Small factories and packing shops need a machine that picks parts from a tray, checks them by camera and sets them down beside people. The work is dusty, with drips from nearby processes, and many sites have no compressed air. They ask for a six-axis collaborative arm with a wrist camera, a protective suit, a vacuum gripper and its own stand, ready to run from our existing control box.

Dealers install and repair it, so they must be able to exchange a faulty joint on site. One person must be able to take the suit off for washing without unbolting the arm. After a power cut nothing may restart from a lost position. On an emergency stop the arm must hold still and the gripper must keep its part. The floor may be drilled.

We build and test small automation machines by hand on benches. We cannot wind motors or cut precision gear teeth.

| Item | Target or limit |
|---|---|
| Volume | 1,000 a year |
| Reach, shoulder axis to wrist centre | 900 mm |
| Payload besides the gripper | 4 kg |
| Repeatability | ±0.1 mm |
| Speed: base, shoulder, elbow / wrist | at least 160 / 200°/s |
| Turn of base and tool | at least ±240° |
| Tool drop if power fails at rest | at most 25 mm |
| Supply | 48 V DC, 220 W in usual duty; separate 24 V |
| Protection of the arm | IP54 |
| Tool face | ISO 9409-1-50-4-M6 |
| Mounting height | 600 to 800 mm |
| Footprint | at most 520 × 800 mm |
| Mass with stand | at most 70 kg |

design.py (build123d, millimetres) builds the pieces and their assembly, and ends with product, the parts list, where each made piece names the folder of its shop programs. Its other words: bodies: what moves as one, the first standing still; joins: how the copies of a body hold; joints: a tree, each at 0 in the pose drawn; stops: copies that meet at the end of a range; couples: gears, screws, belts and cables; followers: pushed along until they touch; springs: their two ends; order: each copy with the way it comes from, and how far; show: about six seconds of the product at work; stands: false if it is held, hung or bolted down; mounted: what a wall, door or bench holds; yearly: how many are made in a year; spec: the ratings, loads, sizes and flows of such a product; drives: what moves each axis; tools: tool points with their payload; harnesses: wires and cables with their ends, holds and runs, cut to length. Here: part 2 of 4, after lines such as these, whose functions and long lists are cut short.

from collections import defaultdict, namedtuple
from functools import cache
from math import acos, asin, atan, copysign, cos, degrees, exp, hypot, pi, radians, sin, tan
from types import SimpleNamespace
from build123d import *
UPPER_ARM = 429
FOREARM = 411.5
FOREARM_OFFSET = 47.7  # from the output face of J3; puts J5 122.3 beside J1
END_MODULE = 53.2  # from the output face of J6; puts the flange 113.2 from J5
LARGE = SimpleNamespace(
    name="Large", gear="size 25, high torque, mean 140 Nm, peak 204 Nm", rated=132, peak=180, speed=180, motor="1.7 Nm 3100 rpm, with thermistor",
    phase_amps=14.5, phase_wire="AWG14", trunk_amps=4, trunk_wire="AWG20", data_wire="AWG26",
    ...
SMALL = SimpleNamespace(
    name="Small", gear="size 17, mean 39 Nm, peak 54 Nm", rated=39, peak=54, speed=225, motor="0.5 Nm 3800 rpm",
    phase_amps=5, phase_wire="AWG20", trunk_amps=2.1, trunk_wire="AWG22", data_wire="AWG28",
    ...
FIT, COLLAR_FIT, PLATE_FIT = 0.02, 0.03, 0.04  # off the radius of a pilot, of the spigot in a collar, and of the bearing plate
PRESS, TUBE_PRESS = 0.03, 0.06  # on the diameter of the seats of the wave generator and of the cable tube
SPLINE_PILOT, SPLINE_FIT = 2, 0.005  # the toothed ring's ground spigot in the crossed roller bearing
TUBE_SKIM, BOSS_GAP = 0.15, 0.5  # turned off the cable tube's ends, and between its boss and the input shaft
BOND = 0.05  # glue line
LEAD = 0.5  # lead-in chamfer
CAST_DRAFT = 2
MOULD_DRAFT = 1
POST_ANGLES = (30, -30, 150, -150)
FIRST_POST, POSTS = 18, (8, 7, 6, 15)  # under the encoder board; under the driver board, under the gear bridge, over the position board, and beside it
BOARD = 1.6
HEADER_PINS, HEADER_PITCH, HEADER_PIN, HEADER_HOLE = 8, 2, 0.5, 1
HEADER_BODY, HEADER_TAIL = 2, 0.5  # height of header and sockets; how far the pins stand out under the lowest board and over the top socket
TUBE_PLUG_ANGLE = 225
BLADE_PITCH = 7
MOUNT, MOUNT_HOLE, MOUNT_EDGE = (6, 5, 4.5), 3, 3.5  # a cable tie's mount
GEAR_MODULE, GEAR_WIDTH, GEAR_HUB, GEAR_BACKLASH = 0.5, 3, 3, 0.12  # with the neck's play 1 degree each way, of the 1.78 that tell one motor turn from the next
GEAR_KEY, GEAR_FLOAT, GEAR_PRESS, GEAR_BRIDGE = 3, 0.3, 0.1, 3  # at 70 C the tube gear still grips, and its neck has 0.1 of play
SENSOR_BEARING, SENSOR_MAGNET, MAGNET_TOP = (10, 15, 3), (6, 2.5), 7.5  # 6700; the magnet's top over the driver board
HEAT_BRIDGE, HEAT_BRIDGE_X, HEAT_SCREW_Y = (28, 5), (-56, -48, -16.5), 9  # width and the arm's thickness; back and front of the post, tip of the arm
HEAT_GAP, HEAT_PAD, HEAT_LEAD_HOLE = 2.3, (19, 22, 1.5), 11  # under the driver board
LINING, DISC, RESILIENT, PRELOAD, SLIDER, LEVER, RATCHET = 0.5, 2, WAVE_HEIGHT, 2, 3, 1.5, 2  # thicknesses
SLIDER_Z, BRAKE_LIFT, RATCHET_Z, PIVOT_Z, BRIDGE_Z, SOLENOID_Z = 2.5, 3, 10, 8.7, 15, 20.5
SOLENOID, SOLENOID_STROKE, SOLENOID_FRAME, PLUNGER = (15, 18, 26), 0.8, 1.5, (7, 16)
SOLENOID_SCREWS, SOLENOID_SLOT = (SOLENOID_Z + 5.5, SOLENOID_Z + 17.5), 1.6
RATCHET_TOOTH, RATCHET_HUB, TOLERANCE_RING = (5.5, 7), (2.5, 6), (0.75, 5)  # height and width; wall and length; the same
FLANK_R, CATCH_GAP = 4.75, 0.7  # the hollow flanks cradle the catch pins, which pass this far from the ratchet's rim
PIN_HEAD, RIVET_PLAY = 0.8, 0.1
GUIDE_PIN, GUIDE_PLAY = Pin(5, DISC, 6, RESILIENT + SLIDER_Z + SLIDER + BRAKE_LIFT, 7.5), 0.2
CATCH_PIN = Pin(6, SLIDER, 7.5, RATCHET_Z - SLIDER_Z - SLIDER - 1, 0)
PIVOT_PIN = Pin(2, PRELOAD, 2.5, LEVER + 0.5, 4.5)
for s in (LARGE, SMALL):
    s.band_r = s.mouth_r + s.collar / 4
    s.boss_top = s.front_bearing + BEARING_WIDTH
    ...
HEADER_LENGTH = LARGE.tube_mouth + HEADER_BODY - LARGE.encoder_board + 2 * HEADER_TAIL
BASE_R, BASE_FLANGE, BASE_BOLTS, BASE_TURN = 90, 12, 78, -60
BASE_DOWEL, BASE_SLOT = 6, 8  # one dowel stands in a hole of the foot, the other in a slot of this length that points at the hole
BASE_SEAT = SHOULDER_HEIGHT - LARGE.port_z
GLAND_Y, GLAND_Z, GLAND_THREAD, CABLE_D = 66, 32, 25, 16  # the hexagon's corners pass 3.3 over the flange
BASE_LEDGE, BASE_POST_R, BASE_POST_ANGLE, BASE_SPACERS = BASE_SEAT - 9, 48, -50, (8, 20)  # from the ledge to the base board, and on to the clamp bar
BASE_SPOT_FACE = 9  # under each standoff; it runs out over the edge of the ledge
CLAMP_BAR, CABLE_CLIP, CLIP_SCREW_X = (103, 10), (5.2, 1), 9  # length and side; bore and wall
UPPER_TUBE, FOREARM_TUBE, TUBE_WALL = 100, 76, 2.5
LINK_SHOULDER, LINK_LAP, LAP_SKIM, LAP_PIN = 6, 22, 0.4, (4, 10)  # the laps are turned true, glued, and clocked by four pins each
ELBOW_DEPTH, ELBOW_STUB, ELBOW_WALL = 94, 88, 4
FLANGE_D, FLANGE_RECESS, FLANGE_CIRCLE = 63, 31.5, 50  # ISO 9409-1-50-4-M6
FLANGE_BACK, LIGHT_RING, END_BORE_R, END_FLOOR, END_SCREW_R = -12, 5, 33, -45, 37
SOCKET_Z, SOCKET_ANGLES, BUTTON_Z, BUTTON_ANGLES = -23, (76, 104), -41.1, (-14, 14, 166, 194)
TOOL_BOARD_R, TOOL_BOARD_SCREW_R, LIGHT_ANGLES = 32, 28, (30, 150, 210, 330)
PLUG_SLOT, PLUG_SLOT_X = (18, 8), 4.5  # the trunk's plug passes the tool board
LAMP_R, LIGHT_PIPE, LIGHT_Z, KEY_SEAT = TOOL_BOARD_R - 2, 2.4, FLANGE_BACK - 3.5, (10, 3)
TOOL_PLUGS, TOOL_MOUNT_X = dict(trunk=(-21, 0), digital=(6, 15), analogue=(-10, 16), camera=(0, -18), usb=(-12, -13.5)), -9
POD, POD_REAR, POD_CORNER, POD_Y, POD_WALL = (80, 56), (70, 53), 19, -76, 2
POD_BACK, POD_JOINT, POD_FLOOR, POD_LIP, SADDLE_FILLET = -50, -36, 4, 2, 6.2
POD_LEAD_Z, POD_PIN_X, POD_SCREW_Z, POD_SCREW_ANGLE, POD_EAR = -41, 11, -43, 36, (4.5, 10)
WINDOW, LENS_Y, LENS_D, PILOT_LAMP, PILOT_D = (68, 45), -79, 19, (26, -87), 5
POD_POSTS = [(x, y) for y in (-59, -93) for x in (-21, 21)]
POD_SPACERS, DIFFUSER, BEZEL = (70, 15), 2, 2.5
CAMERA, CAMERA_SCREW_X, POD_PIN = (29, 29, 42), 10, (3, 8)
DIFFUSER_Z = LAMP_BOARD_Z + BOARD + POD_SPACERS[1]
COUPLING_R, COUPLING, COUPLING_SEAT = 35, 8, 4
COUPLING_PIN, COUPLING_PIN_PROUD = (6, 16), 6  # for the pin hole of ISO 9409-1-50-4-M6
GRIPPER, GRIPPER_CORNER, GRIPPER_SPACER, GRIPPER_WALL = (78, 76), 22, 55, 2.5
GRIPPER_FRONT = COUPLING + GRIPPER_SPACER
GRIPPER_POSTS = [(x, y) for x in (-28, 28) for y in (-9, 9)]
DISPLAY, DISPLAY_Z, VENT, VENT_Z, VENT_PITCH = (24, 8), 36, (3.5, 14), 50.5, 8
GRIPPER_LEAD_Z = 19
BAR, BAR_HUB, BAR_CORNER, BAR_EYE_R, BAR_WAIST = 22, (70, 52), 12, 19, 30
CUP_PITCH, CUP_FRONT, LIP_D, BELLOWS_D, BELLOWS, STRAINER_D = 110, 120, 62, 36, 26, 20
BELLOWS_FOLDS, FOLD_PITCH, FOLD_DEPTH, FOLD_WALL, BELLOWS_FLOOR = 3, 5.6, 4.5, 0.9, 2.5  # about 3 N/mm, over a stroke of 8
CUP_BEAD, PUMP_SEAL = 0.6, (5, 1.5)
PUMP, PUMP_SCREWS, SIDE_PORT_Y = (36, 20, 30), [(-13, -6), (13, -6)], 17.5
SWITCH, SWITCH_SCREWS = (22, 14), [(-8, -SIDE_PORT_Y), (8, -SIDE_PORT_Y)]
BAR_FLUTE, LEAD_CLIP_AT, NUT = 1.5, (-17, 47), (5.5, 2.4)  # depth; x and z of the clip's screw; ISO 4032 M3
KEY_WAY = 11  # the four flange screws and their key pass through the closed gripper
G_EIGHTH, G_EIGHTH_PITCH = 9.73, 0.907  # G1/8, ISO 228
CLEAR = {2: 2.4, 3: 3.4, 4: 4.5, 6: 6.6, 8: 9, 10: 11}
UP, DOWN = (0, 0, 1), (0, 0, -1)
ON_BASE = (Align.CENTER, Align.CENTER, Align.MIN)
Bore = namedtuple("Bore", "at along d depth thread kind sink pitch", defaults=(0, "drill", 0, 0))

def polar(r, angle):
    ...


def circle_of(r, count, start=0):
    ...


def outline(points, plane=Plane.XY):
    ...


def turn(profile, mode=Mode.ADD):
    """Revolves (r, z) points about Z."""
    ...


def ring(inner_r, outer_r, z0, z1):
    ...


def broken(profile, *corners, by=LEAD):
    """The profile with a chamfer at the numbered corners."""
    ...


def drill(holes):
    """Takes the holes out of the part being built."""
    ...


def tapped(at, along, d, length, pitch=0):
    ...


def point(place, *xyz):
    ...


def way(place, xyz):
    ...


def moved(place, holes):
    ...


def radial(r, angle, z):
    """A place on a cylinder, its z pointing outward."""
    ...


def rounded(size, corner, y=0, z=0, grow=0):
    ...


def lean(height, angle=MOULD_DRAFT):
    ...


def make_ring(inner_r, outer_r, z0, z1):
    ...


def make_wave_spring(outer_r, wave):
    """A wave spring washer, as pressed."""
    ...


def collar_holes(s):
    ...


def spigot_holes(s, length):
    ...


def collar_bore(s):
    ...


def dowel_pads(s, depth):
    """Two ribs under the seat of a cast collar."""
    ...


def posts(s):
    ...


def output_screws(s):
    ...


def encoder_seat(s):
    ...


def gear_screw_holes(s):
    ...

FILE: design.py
def make_flexspline(s):
    r, z = s.flex_r - 0.1, s.roller_top
    with BuildPart() as hat:
        turn([(r - 0.7, s.boss_top + 1), (r, s.boss_top + 1), (r, z + 0.5), (s.ring_r + 1, z + 0.5), (s.ring_r + 1, z), (s.gear_r - FIT, z),
              (s.gear_r - FIT, s.brim_top), (s.ring_r + 1, s.brim_top), (s.ring_r + 1, z + 1.2), (r - 0.7, z + 1.2)])
        drill(gear_screw_holes(s))
    return hat.part


def make_circular_spline(s):
    with BuildPart() as spline:
        turn(ring(s.flex_r, s.ring_r, s.collar, s.ring_top))
        turn(broken(ring(s.flex_r + 0.4, s.flex_r + SPLINE_PILOT - SPLINE_FIT, s.ring_top, s.ring_top + SPLINE_PILOT), 2, by=0.3))
        drill([Bore((x, y, 0), UP, CLEAR[s.screw], s.gear_top) for x, y in output_screws(s)])
    return spline.part


def roller_track(s, play):
    r, z = s.ring_r + 0.5 + play, (s.ring_top + s.roller_top) / 2
    return [(r, z - 2.5), (r + 2.5, z), (r, z + 2.5)]


def roller_threads(s):
    return [tapped((x, y, s.ring_top), UP, s.screw, 2 * s.screw) for x, y in output_screws(s)]


def make_roller_inner(s):
    track = roller_track(s, 0)
    with BuildPart() as inner:
        turn([(s.flex_r + 1, s.ring_top), (track[0][0], s.ring_top), *track, (track[0][0], s.roller_top - 1), (s.flex_r + 1, s.roller_top - 1)])
        turn(ring(0, s.flex_r + SPLINE_PILOT, s.ring_top, s.ring_top + SPLINE_PILOT + 0.3), Mode.SUBTRACT)
        drill(roller_threads(s))
    return inner.part


def make_roller_outer(s):
    track = roller_track(s, 0.05)
    with BuildPart() as outer:
        turn([(s.gear_r - FIT, s.ring_top + 1), (track[0][0], s.ring_top + 1), *track, (track[0][0], s.roller_top), (s.gear_r - FIT, s.roller_top)])
        drill(gear_screw_holes(s))
    return outer.part


def make_bearing_ring(sizes, outer, glue_line=0):
    bore, d, width = sizes
    r, edge, groove = bore / 2 + (d - bore) / 6 + 0.05 * outer, (d if outer else bore) / 2 - glue_line, width / 7
    with BuildPart() as race:
        turn([(edge, 0), (r, 0), (r, 2 * groove), (r + groove, width / 2), (r, width - 2 * groove), (r, width), (edge, width)])
    return race.part


def make_wave_washer(s):
    return make_wave_spring(s.bearing_d / 2 - 0.25, s.bearing_wave)


def make_shaft_seal(s):
    lip, r = s.journal / 2, s.seal_d / 2
    with BuildPart() as seal:
        turn([(lip, 1), (lip + 1.5, 0.5), (lip + 2, s.seal_w - 1.2), (r - 1.2, s.seal_w - 1.2), (r - 1.2, 0), (r, 0), (r, s.seal_w), (lip + 0.8, s.seal_w), (lip, 1.5)])
    return seal.part


def make_o_ring(bore, cord):
    with BuildPart() as o_ring:
        Torus((bore + cord) / 2, cord / 2)
    return o_ring.part


def make_stator(s):
    z0, z1 = s.stack
    length = s.stator_r - s.air_r - 4.5
    with BuildPart() as stator:
        turn(ring(s.air_r, s.stator_r, z0, z1))
        with BuildSketch(Plane.XY.offset(z0 - s.winding)):
            with PolarLocations(s.air_r + 1.5 + length / 2, 18):
                Rectangle(length, s.air_r * 0.32)
        extrude(amount=z1 - z0 + 2 * s.winding)
        with Locations((3.5 - s.stator_r, 0, z1)):  # the leads leave here
            Box(4, 5, s.winding, align=ON_BASE)
    return stator.part


def make_rotor(s):
    with BuildPart() as rotor:
        with BuildSketch(Plane.XY.offset(s.stack[0])):
            Circle(s.air_r - 0.5)
            Circle(s.rotor_seat / 2 + BOND, mode=Mode.SUBTRACT)
            with PolarLocations(s.air_r, 16):  # gaps between the magnets
                Rectangle(6, 1, mode=Mode.SUBTRACT)
        extrude(amount=s.stack[1] - s.stack[0])
    return rotor.part


# ======== Joint module: brake. z = 0 is the deck

def bend(plane, width, t):
    """A quarter bend of inner radius t that starts at the plane's origin along its x and turns toward its y."""
    with BuildSketch(plane, mode=Mode.PRIVATE) as section:
        with Locations((0, 2 * t)):
            Circle(2 * t)
            Circle(t, mode=Mode.SUBTRACT)
        Rectangle(2 * t, 2 * t, align=Align.MIN, mode=Mode.INTERSECT)
    extrude(section.sketch, width / 2, both=True)


def preload_folds(s):
    """Where the bends start: x of the lever's ears, y of the solenoid's tab."""
    return s.lever_x - 0.2 - 2 * PRELOAD, -s.solenoid_y - SOLENOID[1] / 2 + PRELOAD


def preload_outline(s):
    ear, tab = preload_folds(s)
    with BuildSketch(mode=Mode.PRIVATE) as flat:
        Circle(s.disc_r + 1)
        for angle in POST_ANGLES:
            with Locations(polar(s.post_r / 2, angle)):
                SlotCenterToCenter(s.post_r, 10, rotation=angle)
        with Locations((0, -s.pivot_y / 2)):
            Rectangle(2 * ear - 3, s.pivot_y + 6)
        with Locations((0, -s.pivot_y)):
            Rectangle(2 * ear, 6)
        with Locations((0, tab + 1.5)):
            Rectangle(2 * ear - 16, 30, align=(Align.CENTER, Align.MAX), mode=Mode.SUBTRACT)
            Rectangle(SOLENOID[0], 3)
        Circle(s.window_r, mode=Mode.SUBTRACT)
        with Locations(*posts(s)):
            Circle(3.2 / 2, mode=Mode.SUBTRACT)
    return flat.sketch


def preload_holes(s):
    ear, _ = preload_folds(s)
    return [Bore((side * (ear + 2 * PRELOAD), -s.pivot_y, PIVOT_Z), (-side, 0, 0), PIVOT_PIN.foot_d + RIVET_PLAY, PRELOAD + 1) for side in (1, -1)]


def make_preload_plate(s):
    ear, tab = preload_folds(s)
    legs = [((side * ear, -s.pivot_y, 0), (side, 0, 0), 6, PIVOT_Z + 3) for side in (1, -1)] + [((0, tab, 0), (0, -1, 0), SOLENOID[0], SOLENOID_SCREWS[1] + 4)]
    with BuildPart() as plate:
        extrude(preload_outline(s), PRELOAD)
        for start, outward, width, top in legs:
            plane = Plane(start, x_dir=outward, z_dir=Vector(outward).cross(Vector(UP)))
            bend(plane, width, PRELOAD)
            extrude(outline(ring(PRELOAD, 2 * PRELOAD, 2 * PRELOAD, top), plane), width / 2, both=True)
        drill(preload_holes(s))
        with BuildSketch(Plane.XZ.offset(-tab)):  # the solenoid is set in these slots, pulled in, with a 0.5 mm feeler under the sliding plate
            with Locations(*((0, z) for z in SOLENOID_SCREWS)):
                SlotCenterToCenter(SOLENOID_SLOT, CLEAR[2], rotation=90)
        extrude(amount=2 * PRELOAD, mode=Mode.SUBTRACT)
    return plate.part


def guide_pins(s):
    return circle_of(s.guide_r, 4, 45)


def catch_pins(s):
    """Two teeth meet two opposite pins, so that a blow neither tilts nor shifts the sliding plate."""
    return circle_of(s.catch_r, 2, 90)


def brake_disc_holes(s):
    return [Bore((x, y, 0), UP, GUIDE_PIN.foot_d + RIVET_PLAY, DISC + 0.5) for x, y in guide_pins(s)]


def sliding_plate_holes(s):
    return [Bore((x, y, 0), UP, d, SLIDER + 0.5) for spots, d in ((guide_pins(s), GUIDE_PIN.shank_d + GUIDE_PLAY), (catch_pins(s), CATCH_PIN.foot_d + RIVET_PLAY)) for x, y in spots]


def make_brake_lining(s):
    return make_ring(s.disc_r - 4, s.disc_r - 0.2, 0, LINING)


def make_brake_disc(s):
    with BuildPart() as disc:
        turn(ring(s.rotor_seat / 2 + 1.5, s.disc_r - 0.2, 0, DISC))
        drill(brake_disc_holes(s))
    return disc.part


def make_resilient_plate(s):
    return make_wave_spring(s.disc_r - 0.5, s.brake_wave)


def make_sliding_plate(s):
    with BuildPart() as plate:
        turn(ring(s.brake_seat / 2 + RATCHET_HUB[0] + 0.7, s.slider_r, 0, SLIDER))
        drill(sliding_plate_holes(s))
    return plate.part


def lever_bridge(s):
    """Middle and width of the bridge that the solenoid pushes on."""
    return 0.5 - s.solenoid_y, 10


def lever_arm(s):
    """An arm of the lever, in y and z."""
    middle, width = lever_bridge(s)
    with BuildSketch(mode=Mode.PRIVATE) as arm:
        with Locations((-s.pivot_y, SLIDER_Z + SLIDER + 2)):
            Rectangle(s.pivot_y + 2, 3.5, align=Align.MIN)
        with Locations((middle, BRIDGE_Z - 2 * LEVER)):
            Rectangle(width, 2, align=(Align.CENTER, Align.MAX))
        with Locations((0, SLIDER_Z + SLIDER + 2)):  # toe
            Circle(2)
        with Locations((-s.pivot_y, PIVOT_Z)):
            Circle(2.7)
            Circle(PIVOT_PIN.shank_d / 2 + 0.1, mode=Mode.SUBTRACT)
    return arm.sketch


def make_lever(s):
    middle, width = lever_bridge(s)
    with BuildPart() as lever:
        with Locations((0, middle, BRIDGE_Z - LEVER)):
            Box(2 * (s.lever_x - LEVER), width, LEVER, align=ON_BASE)
        for side in (1, -1):
            bend(Plane((side * (s.lever_x - LEVER), middle, BRIDGE_Z), x_dir=(side, 0, 0), z_dir=(0, side, 0)), width, LEVER)
            extrude(Plane.YZ.offset(side * (s.lever_x + LEVER / 2)) * lever_arm(s), LEVER / 2, both=True)
    return lever.part


def ratchet_outline(s):
    height, width = RATCHET_TOOTH
    centres, pitch = s.ratchet_r + FLANK_R, 360 / s.ratchet_teeth
    flank = degrees(asin((width / 2 + FLANK_R) / centres))
    with BuildSketch(mode=Mode.PRIVATE) as wheel:
        Circle(s.ratchet_r + height)
        for tooth in (pitch * (k + 0.5) for k in range(s.ratchet_teeth)):  # drawn with a gap over each catch pin
            SlotArc(Edge.make_three_point_arc(*(polar(centres, tooth + a) for a in (flank, pitch / 2, pitch - flank))), 2 * FLANK_R, mode=Mode.SUBTRACT)
        fillet([v for v in wheel.vertices() if hypot(v.X, v.Y) > s.ratchet_r + height - 0.01], 0.5)
    return wheel.sketch.face()


def ratchet_profile(s, r):
    """The turned blank of radius r, from the shaft's shoulder. The lip in its bore centres it and keeps the tolerance ring in."""
    seat, (wall, top), (height, width) = s.brake_seat / 2, RATCHET_HUB, TOLERANCE_RING
    return broken([(seat + 0.1, 0), (seat + wall, 0), (seat + wall, top - RATCHET), (r, top - RATCHET), (r, top), (seat + height, top), (seat + height, top - width - 0.2), (seat + 0.1, top - width - 0.2)], 5, by=0.3)


def make_ratchet(s):
    with BuildPart() as ratchet:
        turn(ratchet_profile(s, s.slider_r))
        extrude(ratchet_outline(s), RATCHET_HUB[1], mode=Mode.INTERSECT)
    return ratchet.part


def make_tolerance_ring(s):
    # Its waves are left out
    return make_ring((s.brake_seat - PRESS) / 2, (s.brake_seat + PRESS) / 2 + TOLERANCE_RING[0], 0, TOLERANCE_RING[1])


def make_circlip(s):
    r = s.clip_groove / 2
    with BuildPart() as clip:
        with BuildSketch():
            Circle(r + 2.6)
            with Locations((-2.8, r + 2), (2.8, r + 2)):
                Circle(2.2)
                Circle(1, mode=Mode.SUBTRACT)
            Circle(r, mode=Mode.SUBTRACT)
            with Locations((0, r)):
                Rectangle(1.6, 12, mode=Mode.SUBTRACT)
        extrude(amount=s.clip)
    return clip.part


def pin_profile(pin, tail=0):
    """z = 0 is the shoulder over the foot."""
    foot, r, end = pin.foot_d / 2, pin.shank_d / 2, -pin.foot - tail
    head = [(pin.head_d / 2, pin.shank), (pin.head_d / 2, pin.shank + PIN_HEAD), (0, pin.shank + PIN_HEAD)] if pin.head_d else [(0, pin.shank)]
    return [(0, end), (foot, end), (foot, 0), (r, 0), (r, pin.shank), *head]


def make_pin(pin):
    with BuildPart() as piece:
        turn(pin_profile(pin))
        turn([(0, -pin.foot), (0.7 * pin.foot_d, -pin.foot), (0.6 * pin.foot_d, -pin.foot - PIN_HEAD), (0, -pin.foot - PIN_HEAD)])
    return piece.part


SOLENOID_THREADS = [Bore((0, -SOLENOID[1] / 2, z), (0, 1, 0), 2, 3.1, 3, "flat") for z in SOLENOID_SCREWS]


def make_solenoid():
    width, depth, height = SOLENOID
    with BuildPart() as frame:
        with Locations((0, 0, SOLENOID_Z + height / 2)):
            Box(width, depth, height)
            with Locations((width / 2, 0, 0), (-width / 2, 0, 0)):  # the open sides of the frame
                Box(2, depth - 2 * SOLENOID_FRAME, height - 2 * SOLENOID_FRAME, mode=Mode.SUBTRACT)
            Cylinder(1.3, height, mode=Mode.SUBTRACT)
        turn(ring(0, PLUNGER[0] / 2 + 0.05, SOLENOID_Z + 6, SOLENOID_Z + 6 + PLUNGER[1] + SOLENOID_STROKE), Mode.SUBTRACT)
        drill(SOLENOID_THREADS)
    return frame.part


def make_plunger():
    with BuildPart() as plunger:  # pulled in, the rod out
        turn(ring(0, 1.25, BRIDGE_Z + 1.25, SOLENOID_Z + SOLENOID[2] + 1))
        turn(ring(0, PLUNGER[0] / 2, SOLENOID_Z + 6, SOLENOID_Z + 6 + PLUNGER[1]))
        with Locations((0, 0, BRIDGE_Z + 1.25)):
            Sphere(1.25)
    return plunger.part


# ======== Joint module: encoders and boards

def encoder_screw(s):
    """The thread in the encoder ring's hub; its set screw bears on a flat of the shaft."""
    return Bore((0, s.brake_seat / 2 + FIT + 3, encoder_seat(s) + 1.7), (0, -1, 0), 2, 3.3, 3.2, "flat")


def make_encoder_disc(s):
    r, low = s.brake_seat / 2 + FIT, encoder_seat(s)
    with BuildPart() as disc:
        turn([(r, low), (r + 3, low), (r + 3, s.shaft_top - 1.5), (s.encoder_r, s.shaft_top - 1.5), (s.encoder_r, s.shaft_top), (r, s.shaft_top)])
        drill([encoder_screw(s)])
    return disc.part


def gear_outline(teeth):
    """Involute teeth of 20 degrees, a tooth on +x; each flank is an arc through three of its points."""
    pitch_r = teeth * GEAR_MODULE / 2
    base_r = pitch_r * cos(radians(20))
    roll = lambda r: tan(acos(min(base_r / r, 1))) - acos(min(base_r / r, 1))
    half = lambda r: degrees(pi / 2 / teeth - GEAR_BACKLASH / 4 / pitch_r + roll(pitch_r) - roll(r))
    radii = (pitch_r - 1.25 * GEAR_MODULE, pitch_r, pitch_r + GEAR_MODULE)
    flanks = [[polar(r, 360 * k / teeth + side * half(r)) for r in radii[::-side]] for k in range(teeth) for side in (-1, 1)]
    edges = [edge for flank, after in zip(flanks, flanks[1:] + flanks[:1]) for edge in (Edge.make_three_point_arc(*flank), Edge.make_line(flank[-1], after[0]))]
    return Face(Wire(edges))


def gear_neck(s, stock=0):
    """The tube gear's journal in the gear bridge: radius, from, to."""
    return (s.tube_d + 1 - s.neck_play) / 2 + stock, POSTS[1] - GEAR_HUB - GEAR_FLOAT, POSTS[1] - GEAR_HUB + GEAR_BRIDGE + BOARD


def make_tube_gear(s, stock=0):
    """It caps the cable tube. Its neck runs in the gear bridge, and its rounded mouth keeps the wires off the tube's edge."""
    r, (neck, collar, top) = s.tube_d / 2, gear_neck(s, stock)
    bore = r - s.tube_wall
    with BuildPart() as gear:
        extrude(gear_outline(s.teeth), GEAR_WIDTH)
        turn([(0, GEAR_WIDTH), (r + 2, GEAR_WIDTH), (r + 2, collar), (neck + stock / 2, collar), (neck, top), (0, top)])
        turn([(0, 0), (bore, 0), (bore, GEAR_KEY), (bore + lean(top - GEAR_KEY), top), (0, top)], Mode.SUBTRACT)
        fillet(gear.edges().group_by(Axis.Z)[-1].sort_by(SortBy.RADIUS)[0], 1)
        with BuildSketch():  # the tube's seat, between two keys that grow tighter in their slots with heat
            Circle(r - TUBE_SKIM - GEAR_PRESS / 2)
            Rectangle(2 * r + 1, GEAR_KEY + FIT, mode=Mode.SUBTRACT)
        extrude(amount=GEAR_KEY, mode=Mode.SUBTRACT)
    return gear.part


def make_sensor_gear(s):
    """Its hollow journal hangs in a ball bearing, and holds the magnet under the angle sensor."""
    journal, shoulder, pocket = SENSOR_BEARING[0] / 2 - FIT, POSTS[1] - GEAR_HUB - GEAR_FLOAT, SENSOR_MAGNET[0] / 2 + BOND
    top, magnet = shoulder + SENSOR_BEARING[2], MAGNET_TOP - GEAR_HUB
    with BuildPart() as gear:
        extrude(gear_outline(s.teeth), GEAR_WIDTH)
        turn(broken([(0, GEAR_WIDTH), (journal + 0.7, GEAR_WIDTH), (journal + 0.7, shoulder), (journal, shoulder), (journal, top), (0, top)], 4, by=0.3))
        turn([(0, magnet - SENSOR_MAGNET[1]), (pocket, magnet - SENSOR_MAGNET[1]), (pocket, magnet), (pocket + LEAD, top), (0, top)], Mode.SUBTRACT)
    return gear.part


def solenoid_notch(s):
    return rounded((SOLENOID[0] + 2, s.board_r), 1, SOLENOID[1] / 2 + 1 - s.solenoid_y - s.board_r / 2)


def gear_bridge_holes(s):
    return [Bore((x, 0, 0), UP, d, GEAR_BRIDGE + 1, kind="ream") for x, d in ((0, s.tube_d + 1), (s.gear_centres, SENSOR_BEARING[1]))]


def make_gear_bridge(s):
    """Both encoder gears run in it, in bores that are reamed in one set-up."""
    with BuildPart() as bridge:
        with BuildSketch():
            Polygon(posts(s)[1], posts(s)[0], (0, s.tube_d / 2 - 0.5), (0, 0.5 - s.tube_d / 2), align=None)
            offset(amount=3.5)
            Circle(s.tube_d / 2 + 2.8)
        extrude(amount=GEAR_BRIDGE)
        with Locations(*posts(s)[:2]):  # it centres itself on the tube gear before it is clamped
            Hole(CLEAR[3] / 2)
        drill(gear_bridge_holes(s))
    return bridge.part


HEAT_BRIDGE_TOP = LARGE.driver_board - HEAT_GAP - LARGE.deck
HEAT_SCREWS = [(sum(HEAT_BRIDGE_X[:2]) / 2, side * HEAT_SCREW_Y) for side in (1, -1)]
HEAT_BRIDGE_HOLES = ([Bore((x, y, HEAT_BRIDGE_TOP), DOWN, d, depth, kind=kind) for d, depth, kind in ((CLEAR[3], HEAT_BRIDGE_TOP + 0.5, "drill"), (6, 3.3, "flat")) for x, y in HEAT_SCREWS]
                     + [Bore((0.5 - LARGE.lead_r, 0, HEAT_BRIDGE_TOP), DOWN, HEAT_LEAD_HOLE, HEAT_BRIDGE[1] + 0.5, sink=HEAT_LEAD_HOLE + 2 * LEAD)])


def heat_bridge_section():
    (back, front, tip), under = HEAT_BRIDGE_X, HEAT_BRIDGE_TOP - HEAT_BRIDGE[1]
    return [(back, 0), (front, 0), (front, under), (tip, under), (tip, HEAT_BRIDGE_TOP), (back, HEAT_BRIDGE_TOP)]


def make_heat_bridge():
    """It stands on the deck and takes the 5 W of a large drive's transistors into the housing, at about 4 K/W with its pad."""
    with BuildPart() as bridge:
        extrude(outline(heat_bridge_section(), Plane.XZ), HEAT_BRIDGE[0] / 2, both=True)
        drill(HEAT_BRIDGE_HOLES)
    return bridge.part


def make_heat_pad():
    with BuildPart() as pad:
        Box(*HEAT_PAD, align=ON_BASE)
    return pad.part


def header_pins(s):
    return [(s.header_x, (k - (HEADER_PINS - 1) / 2) * HEADER_PITCH) for k in range(HEADER_PINS)]


def brake_plug(s):
    return 17, -s.solenoid_y - 4


def round_board(s):
    with BuildSketch(mode=Mode.PRIVATE) as board:
        Circle(s.board_r)
        with Locations((0, s.board_flat)):  # way to the side port
            Rectangle(2 * s.board_r, s.board_r, align=(Align.CENTER, Align.MIN), mode=Mode.SUBTRACT)
        add(solenoid_notch(s), mode=Mode.SUBTRACT)
        with Locations((2 - s.lead_r, 0)):  # motor leads
            RectangleRounded(s.board_r, 12, 1, align=(Align.MAX, Align.CENTER), mode=Mode.SUBTRACT)
    return board.sketch


def board_holes(s, screws):
    return ([Bore((0, 0, 0), UP, s.tube_d + 2, BOARD, kind="flat")] + [Bore((x, y, 0), UP, 3.2, BOARD) for x, y in screws]
            + [Bore((x, y, 0), UP, HEADER_HOLE, BOARD) for x, y in header_pins(s)])


def make_encoder_board(s):
    with BuildPart() as board:
        extrude(round_board(s), BOARD)
        if s is LARGE:  # the heat bridge's post
            extrude(Pos(HEAT_BRIDGE_X[1] - 9, 0) * rounded((20, HEAT_BRIDGE[0] + 2), 1), BOARD, mode=Mode.SUBTRACT)
        drill(board_holes(s, posts(s)))
    return board.part


def make_driver_board(s):
    with BuildPart() as board:
        extrude(round_board(s), BOARD)
        drill(board_holes(s, posts(s)) + [Bore((0, s.board_flat - MOUNT_EDGE, 0), UP, MOUNT_HOLE, BOARD)])
    return board.part


def make_position_board(s):
    r, tie = s.tube_d / 2 + 1, polar(s.tie_r, TUBE_PLUG_ANGLE)
    with BuildPart() as board:
        with BuildSketch():
            Polygon(posts(s)[1], (s.header_x - 1, -7), (s.header_x - 1, 7), posts(s)[0], (0, s.tie_r), (-r, r / 2), tie, align=None)
            offset(amount=4.5)
            add(solenoid_notch(s), mode=Mode.SUBTRACT)
        extrude(amount=BOARD)
        drill(board_holes(s, posts(s)[:2]) + [Bore((*tie, 0), UP, MOUNT_HOLE, BOARD)])
    return board.part


def make_header():
    """Its pins run from the encoder board through the sockets of the driver board and of the position board."""
    with BuildPart() as header:
        Box(HEADER_PITCH, HEADER_PINS * HEADER_PITCH, HEADER_BODY, align=ON_BASE)
        with Locations((0, 0, -BOARD - HEADER_TAIL)), GridLocations(0, HEADER_PITCH, 1, HEADER_PINS):
            Cylinder(HEADER_HOLE / 2 - BOND, BOARD + 1, align=ON_BASE)
            Cylinder(HEADER_PIN / 2, HEADER_LENGTH, align=ON_BASE)
    return header.part


def make_board_socket():
    with BuildPart() as socket:
        Box(HEADER_PITCH, HEADER_PINS * HEADER_PITCH, HEADER_BODY, align=ON_BASE)
        with Locations((0, 0, -BOARD)), GridLocations(0, HEADER_PITCH, 1, HEADER_PINS):
            Cylinder(HEADER_HOLE / 2 - BOND, BOARD, align=ON_BASE)
            Cylinder(HEADER_PIN / 2, BOARD + HEADER_BODY, align=ON_BASE, mode=Mode.SUBTRACT)
    return socket.part


def make_blades():
    with BuildPart() as terminals:
        Box(5, 3 * BLADE_PITCH - 2, 1.5, align=ON_BASE)
        with GridLocations(0, BLADE_PITCH, 1, 3):
            Box(4.8, 0.8, 8, align=ON_BASE)
    return terminals.part


def make_tie_mount():
    with BuildPart() as mount:
        Box(*MOUNT, align=ON_BASE)
        with Locations((0, 0, MOUNT[2] / 2)):
            Box(3.4, MOUNT[1], 2.7, mode=Mode.SUBTRACT)
        r = MOUNT_HOLE / 2 - 0.02
        turn([(0, 0), (r, 0), (r, -BOARD), (r + 0.35, -BOARD), (r - 0.4, -BOARD - 2), (0, -BOARD - 2)])
        with Locations((0, 0, -BOARD - 2)):  # the slit lets the barb spring
            Box(1, MOUNT[1], BOARD + 2, align=ON_BASE, mode=Mode.SUBTRACT)
    return mount.part


# ======== Base and links

BASE_TOP = BASE_SEAT + LARGE.collar
BASE_OUTSIDE = [(BASE_R, 0), (BASE_R - lean(BASE_FLANGE, CAST_DRAFT), BASE_FLANGE), (65, BASE_FLANGE), (61.2, BASE_FLANGE + 4), (LARGE.port_r + 2, BASE_SEAT - 9)]
BASE_INSIDE = [(43.5, BASE_SEAT), (44, BASE_LEDGE), (53.5, BASE_SEAT - 15), (55.5, 0)]
BASE_BOARD_Z = BASE_LEDGE - BASE_SPACERS[0] - BOARD
CLAMP_Y, CLAMP_Z = CABLE_CLIP[0] / 2 + CABLE_CLIP[1] + CLAMP_BAR[1] / 2, BASE_BOARD_Z - BASE_SPACERS[1] - CLAMP_BAR[1] / 2  # puts the clip on the axis of J1
CLAMP_X = (BASE_POST_R ** 2 - CLAMP_Y ** 2) ** 0.5
BASE_POSTS = [(side * x, y) for x, y in ((CLAMP_X, CLAMP_Y), polar(BASE_POST_R, BASE_POST_ANGLE)) for side in (1, -1)]
CLAMP_BAR_HOLES = ([Bore((side * CLAMP_X, 0, CLAMP_BAR[1] / 2), DOWN, CLEAR[3], CLAMP_BAR[1] + 0.5) for side in (1, -1)]
                   + [tapped((CLIP_SCREW_X, -CLAMP_BAR[1] / 2, 0), (0, 1, 0), 3, CLAMP_BAR[1] + 1)])
BASE_DOWELS = circle_of(BASE_BOLTS, 2)
BASE_HOLES = ([Bore((x, y, 0), UP, CLEAR[10], BASE_FLANGE + 1) for x, y in circle_of(BASE_BOLTS, 4, 45)]
              + [Bore((*BASE_DOWELS[0], 0), UP, BASE_DOWEL, BASE_FLANGE + 1, kind="ream")]
              + [Bore((x, y, BASE_LEDGE - 7), UP, BASE_SPOT_FACE, 7, kind="flat") for x, y in BASE_POSTS] + [tapped((x, y, BASE_SEAT), DOWN, 3, BASE_SEAT - BASE_LEDGE + 1) for x, y in BASE_POSTS]
              + [tapped((0, -GLAND_Y, GLAND_Z), (0, 1, 0), GLAND_THREAD, 19, 1.5)] + moved(Pos(0, 0, BASE_SEAT), collar_holes(LARGE)))


def gland_pad(stock=0):
    """The boss for the cable gland; its face is milled upright."""
    with BuildPart() as pad:
        with BuildSketch(Plane.XY.offset(BASE_FLANGE - 1)):
            with Locations((0, -GLAND_Y - 2.5)):
                Rectangle(38, 24, align=(Align.CENTER, Align.MIN))
        extrude(amount=GLAND_Z + 8, taper=CAST_DRAFT)
        if not stock:
            split(bisect_by=Plane.XZ.offset(GLAND_Y), keep=Keep.BOTTOM)
    return pad.part


def base_slot():
    with BuildSketch(mode=Mode.PRIVATE) as slot:
        with Locations(BASE_DOWELS[1]):
            SlotOverall(BASE_SLOT, BASE_DOWEL)
    return slot.sketch.face()


def make_base_foot():
    pad = gland_pad()
    with BuildPart() as foot:
        turn([(0, 0), *BASE_OUTSIDE, (LARGE.port_r, BASE_SEAT - 7), (LARGE.port_r, BASE_TOP), (0, BASE_TOP)])
        add(pad)
        turn([(0, BASE_TOP), *((r, BASE_SEAT + z) for r, z in collar_bore(LARGE)), *BASE_INSIDE, (0, 0)], Mode.SUBTRACT)
        drill(BASE_HOLES)
        extrude(base_slot(), BASE_FLANGE, mode=Mode.SUBTRACT)
    return foot.part


def make_gland():
    with BuildPart() as gland:
        with BuildSketch():
            RegularPolygon(14.5, 6, major_radius=False)
        extrude(amount=19)
        turn(ring(GLAND_THREAD / 2, 20, 5, 8), Mode.SUBTRACT)
        turn([(0, -9), (GLAND_THREAD / 2, -9), (GLAND_THREAD / 2, 19), (14, 19), (10, 26), (0, 26)])
        Hole(CABLE_D / 2)
    return gland.part


def base_board_screws():
    return [(x, -y) for x, y in BASE_POSTS]


def make_base_board():
    """It hangs in the foot with its sockets downward, beside the way of the trunk."""
    screws = base_board_screws()
    with BuildPart() as board:
        with BuildSketch():
            Polygon(screws[1], screws[0], screws[2], screws[3], align=None)
            offset(amount=4.2)
            with Locations((0, -CLAMP_Y)):
                SlotCenterToCenter(2 * CLAMP_Y, LARGE.tube_d + 2, rotation=90, mode=Mode.SUBTRACT)
        extrude(amount=BOARD)
        with Locations(*screws):
            Hole(3.2 / 2)
    return board.part


def make_clamp_bar():
    length, side = CLAMP_BAR
    with BuildPart() as bar:
        Box(length, side, side)
        drill(CLAMP_BAR_HOLES)
    return bar.part

def make_cable_clip():
    bore, wall = CABLE_CLIP
    r = bore / 2 + wall
    with BuildPart() as clip:
        with BuildSketch():
            Circle(r)
            with Locations((0, r)):
                Rectangle(CLIP_SCREW_X + 4.5, 2 * wall, align=(Align.MIN, Align.MAX))
            Circle(bore / 2, mode=Mode.SUBTRACT)
        extrude(amount=CLAMP_BAR[1] / 2, both=True)
        drill([Bore((CLIP_SCREW_X, 0, 0), (0, 1, 0), CLEAR[3], r)])
    return clip.part


def lap_pins(r, z):
    return [radial(r, angle, z) for angle in (0, 90, 180, 270)]


def lap_holes(r, z, depth):
    """They are reamed in one jig with a piece's other dowel holes, which sets the joint axes at a link's ends parallel."""
    return [Bore(tuple(p.position), way(p, DOWN), LAP_PIN[0], depth, kind="ream") for p in lap_pins(r, z)]


def link_flange_profile(s, tube_d):
    lap, bore, end = tube_d / 2 - TUBE_WALL + LAP_SKIM - BOND, tube_d / 2 - TUBE_WALL - 3.5, s.collar + LINK_SHOULDER
    return broken([(bore, 0), (s.spigot_r - COLLAR_FIT, 0), (s.spigot_r - COLLAR_FIT, s.collar + 0.2), (s.port_r, s.collar + 0.2), (s.port_r, s.collar + 3), (tube_d / 2, end),
                   (lap, end), (lap, end + LINK_LAP), (bore, end + LINK_LAP)], 0, 1, 7, 8)


def link_flange_holes(s, tube_d):
    return spigot_holes(s, s.collar + 2) + lap_holes(tube_d / 2 - TUBE_WALL + LAP_SKIM, s.collar + LINK_SHOULDER + LINK_LAP / 2, 5.5)


def make_link_flange(s, tube_d):
    with BuildPart() as flange:
        turn(link_flange_profile(s, tube_d))
        drill(link_flange_holes(s, tube_d))
    return flange.part


UPPER_TUBE_SIZES = (UPPER_TUBE / 2 - TUBE_WALL, UPPER_TUBE / 2, 0, UPPER_ARM - 2 * (LARGE.port_y + LARGE.collar + LINK_SHOULDER))
FOREARM_TUBE_SIZES = (FOREARM_TUBE / 2 - TUBE_WALL, FOREARM_TUBE / 2, 0, FOREARM - (SMALL.port_y + SMALL.collar + LINK_SHOULDER) - (ELBOW_STUB - LINK_LAP))
ELBOW_SOCKET = Pos(0, -ELBOW_STUB, -FOREARM_OFFSET) * Rot(90, 0, 0)  # z points along the forearm
ELBOW_SEAT_R, ELBOW_STUB_R = FOREARM_TUBE / 2 - LAP_SKIM + BOND, FOREARM_TUBE / 2 + 3
ELBOW_BORE = [(ELBOW_SEAT_R + LEAD, 0), (ELBOW_SEAT_R, -LEAD), (ELBOW_SEAT_R, -LINK_LAP)]
ELBOW_HOLES = collar_holes(LARGE) + moved(ELBOW_SOCKET, lap_holes(ELBOW_STUB_R, -LINK_LAP / 2, 5))


def tube_lap(r, end, inward, outside=False):
    """A turned lap in the raw face of radius r, from the tube's end on."""
    cut = -1 if outside else 1
    seat, length = r + cut * LAP_SKIM, LINK_LAP + LEAD
    return [(seat + cut * LEAD, end), (seat, end + inward * LEAD), (seat, end + inward * length), (r, end + inward * (length + LAP_SKIM))]


def link_tube_holes(sizes):
    _, r, start, end = sizes
    return [hole for z in (start + LINK_LAP / 2, end - LINK_LAP / 2) for hole in lap_holes(r, z, TUBE_WALL + 1.5)]


def make_upper_arm_tube():
    bore, r, start, end = UPPER_TUBE_SIZES
    with BuildPart() as tube:
        turn([(r, start), (r, end), *tube_lap(bore, end, -1), *tube_lap(bore, start, 1)[::-1]])
        drill(link_tube_holes(UPPER_TUBE_SIZES))
    return tube.part


def make_forearm_tube():
    bore, r, start, end = FOREARM_TUBE_SIZES
    with BuildPart() as tube:
        turn([(bore, start), *tube_lap(r, start, 1, True), (r, end), *tube_lap(bore, end, -1)])
        drill(link_tube_holes(FOREARM_TUBE_SIZES))
    return tube.part


def elbow_outside(stock=0):
    with BuildPart() as body:
        turn([(0, -ELBOW_DEPTH), (LARGE.port_r - 7, -ELBOW_DEPTH), (LARGE.port_r, -3), (LARGE.port_r, LARGE.collar + stock), (0, LARGE.collar + stock)])
        fillet(body.edges().sort_by(Axis.Z)[0], 26)
        for side in (1, -1):  # draft from the die's parting
            split(bisect_by=Plane(Pos(0, 0, 0.1 - ELBOW_DEPTH) * Rot(0, side * 1.5, 0)))
        with BuildSketch(Plane((0, 0, -FOREARM_OFFSET), x_dir=UP, z_dir=(0, -1, 0))):
            Circle(ELBOW_STUB_R)
        extrude(amount=ELBOW_STUB + stock)
    return body.part


def elbow_rooms(stock=0):
    """The cores behind the collar and behind the tube's socket."""
    r, top, stub = LARGE.spigot_r - 3, LARGE.collar + stock, FOREARM_TUBE / 2 - 1.5
    with BuildPart() as bowl:
        turn([(0, ELBOW_WALL + 0.5 - ELBOW_DEPTH), (r - 4, ELBOW_WALL + 0.5 - ELBOW_DEPTH), (r + 4 * top / (ELBOW_DEPTH - ELBOW_WALL), top), (0, top)])
        fillet(bowl.edges().sort_by(Axis.Z)[0], 26 - ELBOW_WALL)
        add(dowel_pads(LARGE, ELBOW_DEPTH), mode=Mode.SUBTRACT)
    with BuildPart() as neck:
        turn([(0, stock), (stub + lean(stock, CAST_DRAFT), stock), (stub - lean(ELBOW_STUB - 15, CAST_DRAFT), 15 - ELBOW_STUB), (0, 15 - ELBOW_STUB)])
    return [bowl.part, ELBOW_SOCKET * neck.part]


def make_elbow():
    outside, rooms = elbow_outside(), elbow_rooms()
    with BuildPart() as elbow:
        add(outside)
        add(rooms, mode=Mode.SUBTRACT)
        turn([(0, LARGE.collar), *collar_bore(LARGE), (0, 0)], Mode.SUBTRACT)
        revolve(ELBOW_SOCKET * outline([(0, 0), *ELBOW_BORE, (0, -LINK_LAP)], Plane.XZ), Axis(ELBOW_SOCKET), mode=Mode.SUBTRACT)
        drill(ELBOW_HOLES)
    return elbow.part


# ======== End module and camera

END_COLLAR = Pos(0, 0, -END_MODULE) * Rot(0, 180, 0)
LIGHT_RING_SIZES = (SMALL.port_r - 2, SMALL.port_r, FLANGE_BACK - LIGHT_RING, FLANGE_BACK - 0.4)
LIGHT_RING_SEAT = LIGHT_RING_SIZES[0] - 0.4
END_MODULE_PROFILE = broken([
    (SMALL.spigot_r, -END_MODULE - SMALL.collar), (SMALL.port_r, -END_MODULE - SMALL.collar), (SMALL.port_r, FLANGE_BACK - LIGHT_RING),
    (LIGHT_RING_SEAT, FLANGE_BACK - LIGHT_RING), (LIGHT_RING_SEAT, FLANGE_BACK), (END_BORE_R, FLANGE_BACK), (END_BORE_R, END_FLOOR),
    (TOOL_BOARD_SCREW_R - 3, END_FLOOR), (TOOL_BOARD_SCREW_R - 3, -END_MODULE), (SMALL.spigot_r, -END_MODULE)], 0, 5)
LIGHT_PIPE_FOOT = END_FLOOR + BOARD + 2.2
SOCKETS = [radial(SMALL.port_r, a, SOCKET_Z) for a in SOCKET_ANGLES]
BUTTONS = [radial(SMALL.port_r, a, BUTTON_Z) for a in BUTTON_ANGLES]
TOOL_BOARD_SCREWS = circle_of(TOOL_BOARD_SCREW_R, 4, 45)
POD_EARS = [radial(SMALL.port_r, side * POD_SCREW_ANGLE - 90, POD_SCREW_Z) for side in (1, -1)]
POD_PINS = [Pos(side * POD_PIN_X, -(SMALL.port_r ** 2 - POD_PIN_X ** 2) ** 0.5, POD_SCREW_Z) * Rot(90, 0, 0) for side in (1, -1)]
END_MODULE_HOLES = (
    moved(END_COLLAR, collar_holes(SMALL))
    + [tapped((x, y, FLANGE_BACK), DOWN, 4, 9) for x, y in circle_of(END_SCREW_R, 6)]
    + [tapped((x, y, -END_MODULE), UP, 3, END_FLOOR + END_MODULE + 1) for x, y in TOOL_BOARD_SCREWS]
    + [tapped(tuple(p.position), way(p, DOWN), 8, 12.5, 1) for p in SOCKETS]
    + [Bore(tuple(p.position), way(p, DOWN), *size) for size in (KEY_SEAT, (6, 11)) for p in BUTTONS]
    + [Bore((*polar(SMALL.port_r - 2, a), LIGHT_Z), (*polar(-1, a), 0), LIGHT_PIPE + 2 * BOND, 9) for a in LIGHT_ANGLES]
    + [tapped(tuple(p.position), way(p, DOWN), 4, 11.5) for p in POD_EARS] + [Bore(point(p, 0, 0, 1), way(p, DOWN), POD_PIN[0], POD_PIN[1] / 2 + 1.5, kind="ream") for p in POD_PINS]
    + [Bore((0, -SMALL.port_r, POD_LEAD_Z), (0, 1, 0), 7, 11.5)])
TOOL_FLANGE_PROFILE = broken([(0, FLANGE_BACK - 2), (END_BORE_R - FIT, FLANGE_BACK - 2), (END_BORE_R - FIT, FLANGE_BACK), (SMALL.port_r, FLANGE_BACK), (SMALL.port_r, -5.5),
                              (FLANGE_D / 2 - FIT, -5.5), (FLANGE_D / 2 - FIT, 0), (FLANGE_RECESS / 2, 0), (FLANGE_RECESS / 2, -6), (0, -6)], 1, 4, 6, 7)
TOOL_SCREWS = circle_of(FLANGE_CIRCLE / 2, 4, 45)
TOOL_FLANGE_HOLES = ([tapped((x, y, 0), DOWN, 6, 9) for x, y in TOOL_SCREWS] + [Bore((0, FLANGE_CIRCLE / 2, 0), DOWN, 6, 6.5, kind="ream")]
                     + [Bore((x, y, -5.5), DOWN, d, depth, kind=kind) for d, depth, kind in ((CLEAR[4], 7, "drill"), (8, 4, "flat")) for x, y in circle_of(END_SCREW_R, 6)])


def make_end_module():
    with BuildPart() as body:
        turn(END_MODULE_PROFILE)
        drill(END_MODULE_HOLES)
    return body.part


def make_tool_flange():
    with BuildPart() as flange:
        turn(TOOL_FLANGE_PROFILE)
        drill(TOOL_FLANGE_HOLES)
    return flange.part


def make_light_ring():
    return make_ring(*LIGHT_RING_SIZES)


def make_tool_board():
    with BuildPart() as board:
        turn(ring(0, TOOL_BOARD_R, 0, BOARD))
        extrude(Pos(PLUG_SLOT_X, 0) * rounded(PLUG_SLOT, 2), BOARD, mode=Mode.SUBTRACT)
        with Locations(*TOOL_BOARD_SCREWS):
            Hole(3.2 / 2)
        with Locations((TOOL_MOUNT_X, 0)):
            Hole(MOUNT_HOLE / 2)
    return board.part


def make_button():
    """A rubber key: its rim grips and seals the seat, and a thin web lets the stem go 1 mm onto the switch at the board's edge."""
    rim, floor = KEY_SEAT[0] / 2 + 0.2, -KEY_SEAT[1]
    with BuildPart() as key:
        turn([(0, -10.5), (2.2, -10.5), (2.4, 0), (2.7, 0), (3.8, -1.4), (3.9, floor), (rim, floor), (rim, -1), (4.15, -1), (3, 0.4), (2.8, 1.5), (0, 1.5)])
    return key.part


def make_light_pipe():
    """From a status lamp at the origin up along y, and out along x to the light ring."""
    rise, reach = LIGHT_Z - LIGHT_PIPE_FOOT, LIGHT_RING_SEAT - LAMP_R
    with BuildPart() as pipe:
        with BuildLine() as path:
            FilletPolyline((0, 0), (0, rise), (reach, rise), radius=2.8)
        with BuildSketch(Plane.XZ):
            Circle(LIGHT_PIPE / 2)
        sweep(path=path.line)
    return pipe.part


def make_socket():
    with BuildPart() as socket:
        with BuildSketch():
            RegularPolygon(5, 6, major_radius=False, rotation=30)
        extrude(amount=5)
        turn(ring(0, 4, -9, 0))
        turn(ring(2.8, 3.6, 1, 5), Mode.SUBTRACT)
    return socket.part


POD_ROOM = POD_WALL + 2  # the tray's wall
CAMERA_PINS = [(0, side * CAMERA_SCREW_X) for side in (1, -1)]
POD_TRAY_HOLES = ([Bore(point(p, 0, 0, POD_EAR[0]), way(p, DOWN), CLEAR[4], POD_EAR[0] + 1) for p in POD_EARS] + [Bore((0, 1 - SMALL.port_r, POD_LEAD_Z), (0, -1, 0), 7, 12.5)]
                  + [Bore(point(p, 0, 0, -1), way(p, UP), POD_PIN[0], POD_PIN[1] / 2 + 1.5, kind="ream") for p in POD_PINS]
                  + [Bore((x, LENS_Y + y, POD_BACK + POD_FLOOR), DOWN, POD_PIN[0], POD_FLOOR + 0.5, kind="ream") for x, y in CAMERA_PINS]
                  + [Bore((side * CAMERA_SCREW_X, LENS_Y, POD_BACK + POD_FLOOR), DOWN, CLEAR[3], POD_FLOOR + 0.5) for side in (1, -1)]
                  + [tapped((x, y, POD_BACK + POD_FLOOR), DOWN, 3, POD_FLOOR + 1) for x, y in POD_POSTS])


def tray_outline():
    """The pod stands on a saddle, whose two ears are screwed to the end module from outside."""
    turned, face = Rot(0, 0, POD_SCREW_ANGLE), -SMALL.port_r - POD_EAR[0]
    corner = point(turned.inverse(), POD_REAR[0] / 2 - POD_CORNER, POD_Y + POD_REAR[1] / 2 - POD_CORNER, 0)[:2]
    x = corner[0] + ((POD_CORNER + SADDLE_FILLET) ** 2 - (face - SADDLE_FILLET - corner[1]) ** 2) ** 0.5  # where the blend from the pod's corner meets the ear
    ear = [point(turned, *p, 0)[:2] for p in ((POD_EAR[1] / 2, 5 - SMALL.port_r), (POD_EAR[1] / 2, face), (x, face), (x, face - SADDLE_FILLET), corner)]
    saddle = [*ear[::-1], *((-x, y) for x, y in ear)]
    with BuildSketch(mode=Mode.PRIVATE) as tray:
        Polygon(*saddle, align=None)
        with Locations(saddle[1], saddle[-2]):
            Circle(SADDLE_FILLET, mode=Mode.SUBTRACT)
        add(rounded(POD_REAR, POD_CORNER, POD_Y))
        Circle(SMALL.port_r, mode=Mode.SUBTRACT)
    return tray.sketch.face()


def make_camera_tray():
    with BuildPart() as tray:
        extrude(Pos(0, 0, POD_BACK) * tray_outline(), POD_JOINT - POD_BACK)
        extrude(rounded(POD_REAR, POD_CORNER, POD_Y, POD_JOINT, -POD_WALL - 0.15), POD_LIP)
        extrude(rounded(POD_REAR, POD_CORNER, POD_Y, POD_BACK + POD_FLOOR, -POD_ROOM), 20, mode=Mode.SUBTRACT)
        drill(POD_TRAY_HOLES)
    return tray.part


def make_camera_shell():
    with BuildPart() as shell:
        for grow, mode in ((0, Mode.ADD), (-POD_WALL, Mode.SUBTRACT)):
            loft([rounded(POD_REAR, POD_CORNER, 0, 0, grow), rounded(POD, POD_CORNER, 0, DIFFUSER_Z + DIFFUSER - POD_JOINT, grow)], ruled=True, mode=mode)
    return shell.part


def make_bezel():
    lugs = [(x, y - POD_Y) for x, y in POD_POSTS[:2]]
    with BuildPart() as bezel:
        with BuildSketch():
            RectangleRounded(*POD, POD_CORNER)
            RectangleRounded(*WINDOW, POD_CORNER - 6, mode=Mode.SUBTRACT)
            with Locations(*lugs):
                Circle(6.5)
                Circle(CLEAR[3] / 2, mode=Mode.SUBTRACT)
        extrude(amount=BEZEL)
    return bezel.part


def make_diffuser():
    with BuildPart() as pane:
        extrude(rounded(POD, POD_CORNER, POD_Y, grow=-POD_WALL - 0.4), DIFFUSER)
        for spot, d in (((0, LENS_Y), LENS_D), (PILOT_LAMP, PILOT_D), *((p, CLEAR[3]) for p in POD_POSTS[:2])):
            with Locations(spot):
                Hole(d / 2)
    return pane.part


def make_lamp_board():
    with BuildPart() as board:
        extrude(rounded(POD, POD_CORNER, POD_Y, grow=-POD_WALL - 2.5), BOARD)
        with Locations((0, LENS_Y)):
            Hole(LENS_D / 2 + 0.5)
        with Locations(*POD_POSTS):
            Hole(3.2 / 2)
    return board.part


CAMERA_THREADS = [tapped((side * CAMERA_SCREW_X, 0, 0), UP, 3, 6) for side in (1, -1)]


def make_camera():
    front = DIFFUSER_Z - POD_BACK - POD_FLOOR - 1
    with BuildPart() as camera:
        Box(*CAMERA, align=ON_BASE)
        fillet(camera.edges().filter_by(Axis.Z), 2)
        turn([(0, CAMERA[2]), (13.5, CAMERA[2]), (13.5, front - 22), (LENS_D / 2 - 0.5, front - 22), (LENS_D / 2 - 0.5, front), (6, front), (4, front - 2), (0, front - 2)])
        drill(CAMERA_THREADS + [Bore((x, y, 0), UP, POD_PIN[0], POD_PIN[1] / 2 + 0.5) for x, y in CAMERA_PINS])
    return camera.part


# ======== Gripper

COUPLING_LEVELS = (-4, 0, 2.5, 6)  # spigot, round neck, lid, lip
COUPLING_HOLES = ([Bore((x, y, COUPLING), DOWN, d, depth, kind=kind) for d, depth, kind in ((CLEAR[6], COUPLING + 0.5, "drill"), (KEY_WAY, COUPLING - COUPLING_SEAT, "flat")) for x, y in TOOL_SCREWS]
                  + [tapped((x, y, COUPLING), DOWN, 4, COUPLING + 1.5) for x, y in GRIPPER_POSTS] + [Bore((0, FLANGE_CIRCLE / 2, COUPLING), DOWN, COUPLING_PIN[0], COUPLING + 0.5, kind="ream")])


def make_coupling():
    spigot, neck, lid, lip = COUPLING_LEVELS
    with BuildPart() as coupling:
        turn(broken([(0, spigot), (FLANGE_RECESS / 2 - FIT, spigot), (FLANGE_RECESS / 2 - FIT, neck), (COUPLING_R, neck), (COUPLING_R, lid), (0, lid)], 1))
        extrude(rounded(GRIPPER, GRIPPER_CORNER, z=lid), lip - lid)
        extrude(rounded(GRIPPER, GRIPPER_CORNER, z=lip, grow=-GRIPPER_WALL - 0.2), COUPLING - lip)
        drill(COUPLING_HOLES)
    return coupling.part


def slots(z):
    """The row of vents in the case, which goes on as flutes in the cup bar."""
    with BuildSketch(mode=Mode.PRIVATE) as row:
        with Locations((0, z)), GridLocations(VENT_PITCH, 0, 4, 1):
            SlotOverall(VENT[1], VENT[0], rotation=90)
    return row.sketch


def gripper_flank(side, z, x=0):
    """A place on the case, its z pointing outward."""
    return Pos(x, side * (GRIPPER[1] / 2 - lean(z - COUPLING_LEVELS[3])), z) * Rot(-side * 90, 0, 0)


LEAD_CLIP_SEAT = gripper_flank(-1, *LEAD_CLIP_AT[::-1]) * Rot(-MOULD_DRAFT, 0, 0)  # the clip takes the lead of a sensor on the cup bar


def gripper_windows(side):
    """What a side core forms: the display's window, the vents and the clip's hole toward the camera, the lead's hole opposite."""
    with BuildPart() as cores:
        with BuildSketch(Plane.XZ.offset(-side * (GRIPPER[1] / 2 - 5))):
            if side < 0:
                with Locations((0, DISPLAY_Z)):
                    RectangleRounded(*DISPLAY, 2)
                add(slots(VENT_Z))
                with Locations(LEAD_CLIP_AT):
                    Circle(CLEAR[3] / 2)
            else:
                with Locations((0, GRIPPER_LEAD_Z)):
                    Circle(4)
        extrude(amount=-side * 60)
    return cores.part


def gripper_body(wall):
    rim = COUPLING_LEVELS[3] + 0.1
    with BuildPart() as body:
        extrude(rounded(GRIPPER, GRIPPER_CORNER, z=rim, grow=-wall), GRIPPER_FRONT - wall - rim, taper=MOULD_DRAFT)
        fillet(body.faces().sort_by(Axis.Z)[-1].edges(), 4 - wall)
        if wall:  # a flat for the clip's nut runs out at the rim
            with Locations(LEAD_CLIP_SEAT * Pos(0, NUT[0], -wall)):
                Box(NUT[0] * 0.6, GRIPPER_FRONT, wall, align=Align.MAX)
            split(bisect_by=Plane.XY.offset(rim))
    return body.part


def make_gripper_case():
    outside, room, windows = gripper_body(0), gripper_body(GRIPPER_WALL), [gripper_windows(side) for side in (1, -1)]
    with BuildPart() as case:
        add(outside)
        add([room, *windows], mode=Mode.SUBTRACT)
        with BuildSketch(Plane.XY.offset(GRIPPER_FRONT)):  # pump, valve and switch stand on the cup bar
            RectangleRounded(PUMP[0] + 4, BAR_HUB[1] - 1, 4)
            with Locations(*GRIPPER_POSTS):  # the standoffs pass, and carry the bar without the case
                Circle(4.3)
            with Locations(*TOOL_SCREWS):
                Circle(KEY_WAY / 2 + 0.5)
        extrude(amount=-GRIPPER_WALL, mode=Mode.SUBTRACT)
    return case.part


def make_display_window():
    with BuildPart() as pane:
        extrude(rounded(DISPLAY, 2, grow=-BOND), 2)
    return pane.part


# One gallery joins the cups and the pump; a second crosses it to the switch and the release valve
BAR_ENDS = [Pos(side * (CUP_PITCH / 2 + BAR_EYE_R - 1), 0, BAR / 2) * Rot(0, side * 90, 0) for side in (1, -1)]
BAR_PLUGS = [Pos(0, BAR_HUB[1] / 2, BAR / 2) * Rot(-90, 0, 0), *(Pos(side * (CUP_PITCH / 2 - 3), 1 - BAR_EYE_R, BAR / 2) * Rot(90, 0, 0) for side in (1, -1))]
BAR_SCREWS = [Pos(side * (BAR_HUB[0] / 2 - BAR_CORNER), BAR_CORNER - BAR_HUB[1] / 2) * radial(BAR_CORNER, 35 * side - 90, 7) for side in (1, -1)]  # for a sensor's bracket
BAR_HOLES = ([tapped(tuple(p.position), way(p, DOWN), G_EIGHTH, 7, G_EIGHTH_PITCH) for p in BAR_ENDS] + [Bore(tuple(p.position), way(p, DOWN), 6, CUP_PITCH / 2 + BAR_EYE_R) for p in BAR_ENDS]
             + [Bore(tuple(p.position), way(p, DOWN), 5, depth, 6) for p, depth in zip(BAR_PLUGS, [BAR_HUB[1] / 2 + SIDE_PORT_Y + 2] + [BAR_EYE_R - 1] * 2)]
             + [tapped(tuple(p.position), way(p, DOWN), 4, 6.5) for p in BAR_SCREWS]
             + [Bore((0, SIDE_PORT_Y, 0), UP, 5, BAR / 2, 6)] + [Bore((x, y, BAR), DOWN, KEY_WAY, BAR + 0.5) for x, y in TOOL_SCREWS]
             + [Bore((0, y, 0), UP, d, depth, kind=kind) for d, depth, kind in ((4, BAR / 2, "drill"), (PUMP_SEAL[0] + 2 * PUMP_SEAL[1], 0.8 * PUMP_SEAL[1], "flat")) for y in (0, -SIDE_PORT_Y)]
             + [Bore((side * CUP_PITCH / 2, 0, BAR), DOWN, G_EIGHTH, BAR / 2 + 3, 8, pitch=G_EIGHTH_PITCH) for side in (1, -1)]
             + [Bore((x, y, BAR), DOWN, d, depth, kind=kind) for spots, m in ((GRIPPER_POSTS, 4), (PUMP_SCREWS + SWITCH_SCREWS, 3))
                for d, depth, kind in ((CLEAR[m], BAR + 0.5, "drill"), (2 * m, m, "flat")) for x, y in spots])


def bar_outline():
    with BuildSketch(mode=Mode.PRIVATE) as bar:
        RectangleRounded(*BAR_HUB, BAR_CORNER)
        Rectangle(CUP_PITCH, BAR_WAIST)
        with Locations((CUP_PITCH / 2, 0), (-CUP_PITCH / 2, 0)):
            RegularPolygon(BAR_EYE_R - 1, 8, major_radius=False, rotation=22.5)
        with GridLocations(BAR_HUB[0] + 6, BAR_WAIST + 10, 2, 2):  # waists between the hub and the arms
            Circle(7, mode=Mode.SUBTRACT)
        with GridLocations(BAR_HUB[0] + 12, BAR_WAIST + 11, 2, 2):
            Circle(6.5, mode=Mode.SUBTRACT)
    return bar.sketch.face()


def bar_flutes():
    return Plane.XZ.offset(BAR_HUB[1] / 2) * slots(BAR / 2)


def make_cup_bar():
    with BuildPart() as bar:
        extrude(bar_outline(), BAR)
        extrude(bar_flutes(), -BAR_FLUTE, mode=Mode.SUBTRACT)
        drill(BAR_HOLES)
    return bar.part


def cup_bead(r):
    """The bead in the mouth of the bellows, behind which the lip's neck snaps."""
    return [(r, BELLOWS - 2.5), (r - CUP_BEAD, BELLOWS - 2), (r - CUP_BEAD, BELLOWS)]


def bellows_flanks():
    """The outside and the inside of the wall, from the floor to the mouth."""
    r, root = BELLOWS_D / 2, 1
    mouth, folds = FOLD_PITCH - 2 * FOLD_WALL - root, [BELLOWS_FLOOR + root / 2 + FOLD_PITCH * (k + 0.5) for k in range(BELLOWS_FOLDS)]
    fold = [(r, -mouth / 2), (r - FOLD_DEPTH, -root / 2), (r - FOLD_DEPTH, root / 2), (r, mouth / 2)]
    outside, inside = ([(x - wall, z + rise + copysign(wall, rise)) for z in folds for x, rise in fold] for wall in (0, FOLD_WALL))
    last = inside[-1][1]
    return [(r - 0.5, 0), (r, 0.5), *outside, (r, BELLOWS)], [(r - FOLD_WALL, BELLOWS_FLOOR), *inside, (r - FOLD_WALL, last + root), (r - 2, last + 2 * root), *cup_bead(r - 2)]


def make_bellows():
    outside, inside = bellows_flanks()
    with BuildPart() as bellows:
        with BuildSketch(Plane.XZ) as wall:
            Polygon((5, 0), *outside, *inside[::-1], (5, BELLOWS_FLOOR), align=None)
            fillet([v for v in wall.vertices() if v.X > 5 and BELLOWS_FLOOR <= v.Y < BELLOWS - 3], 0.5)
        revolve(axis=Axis.Z)
    return bellows.part
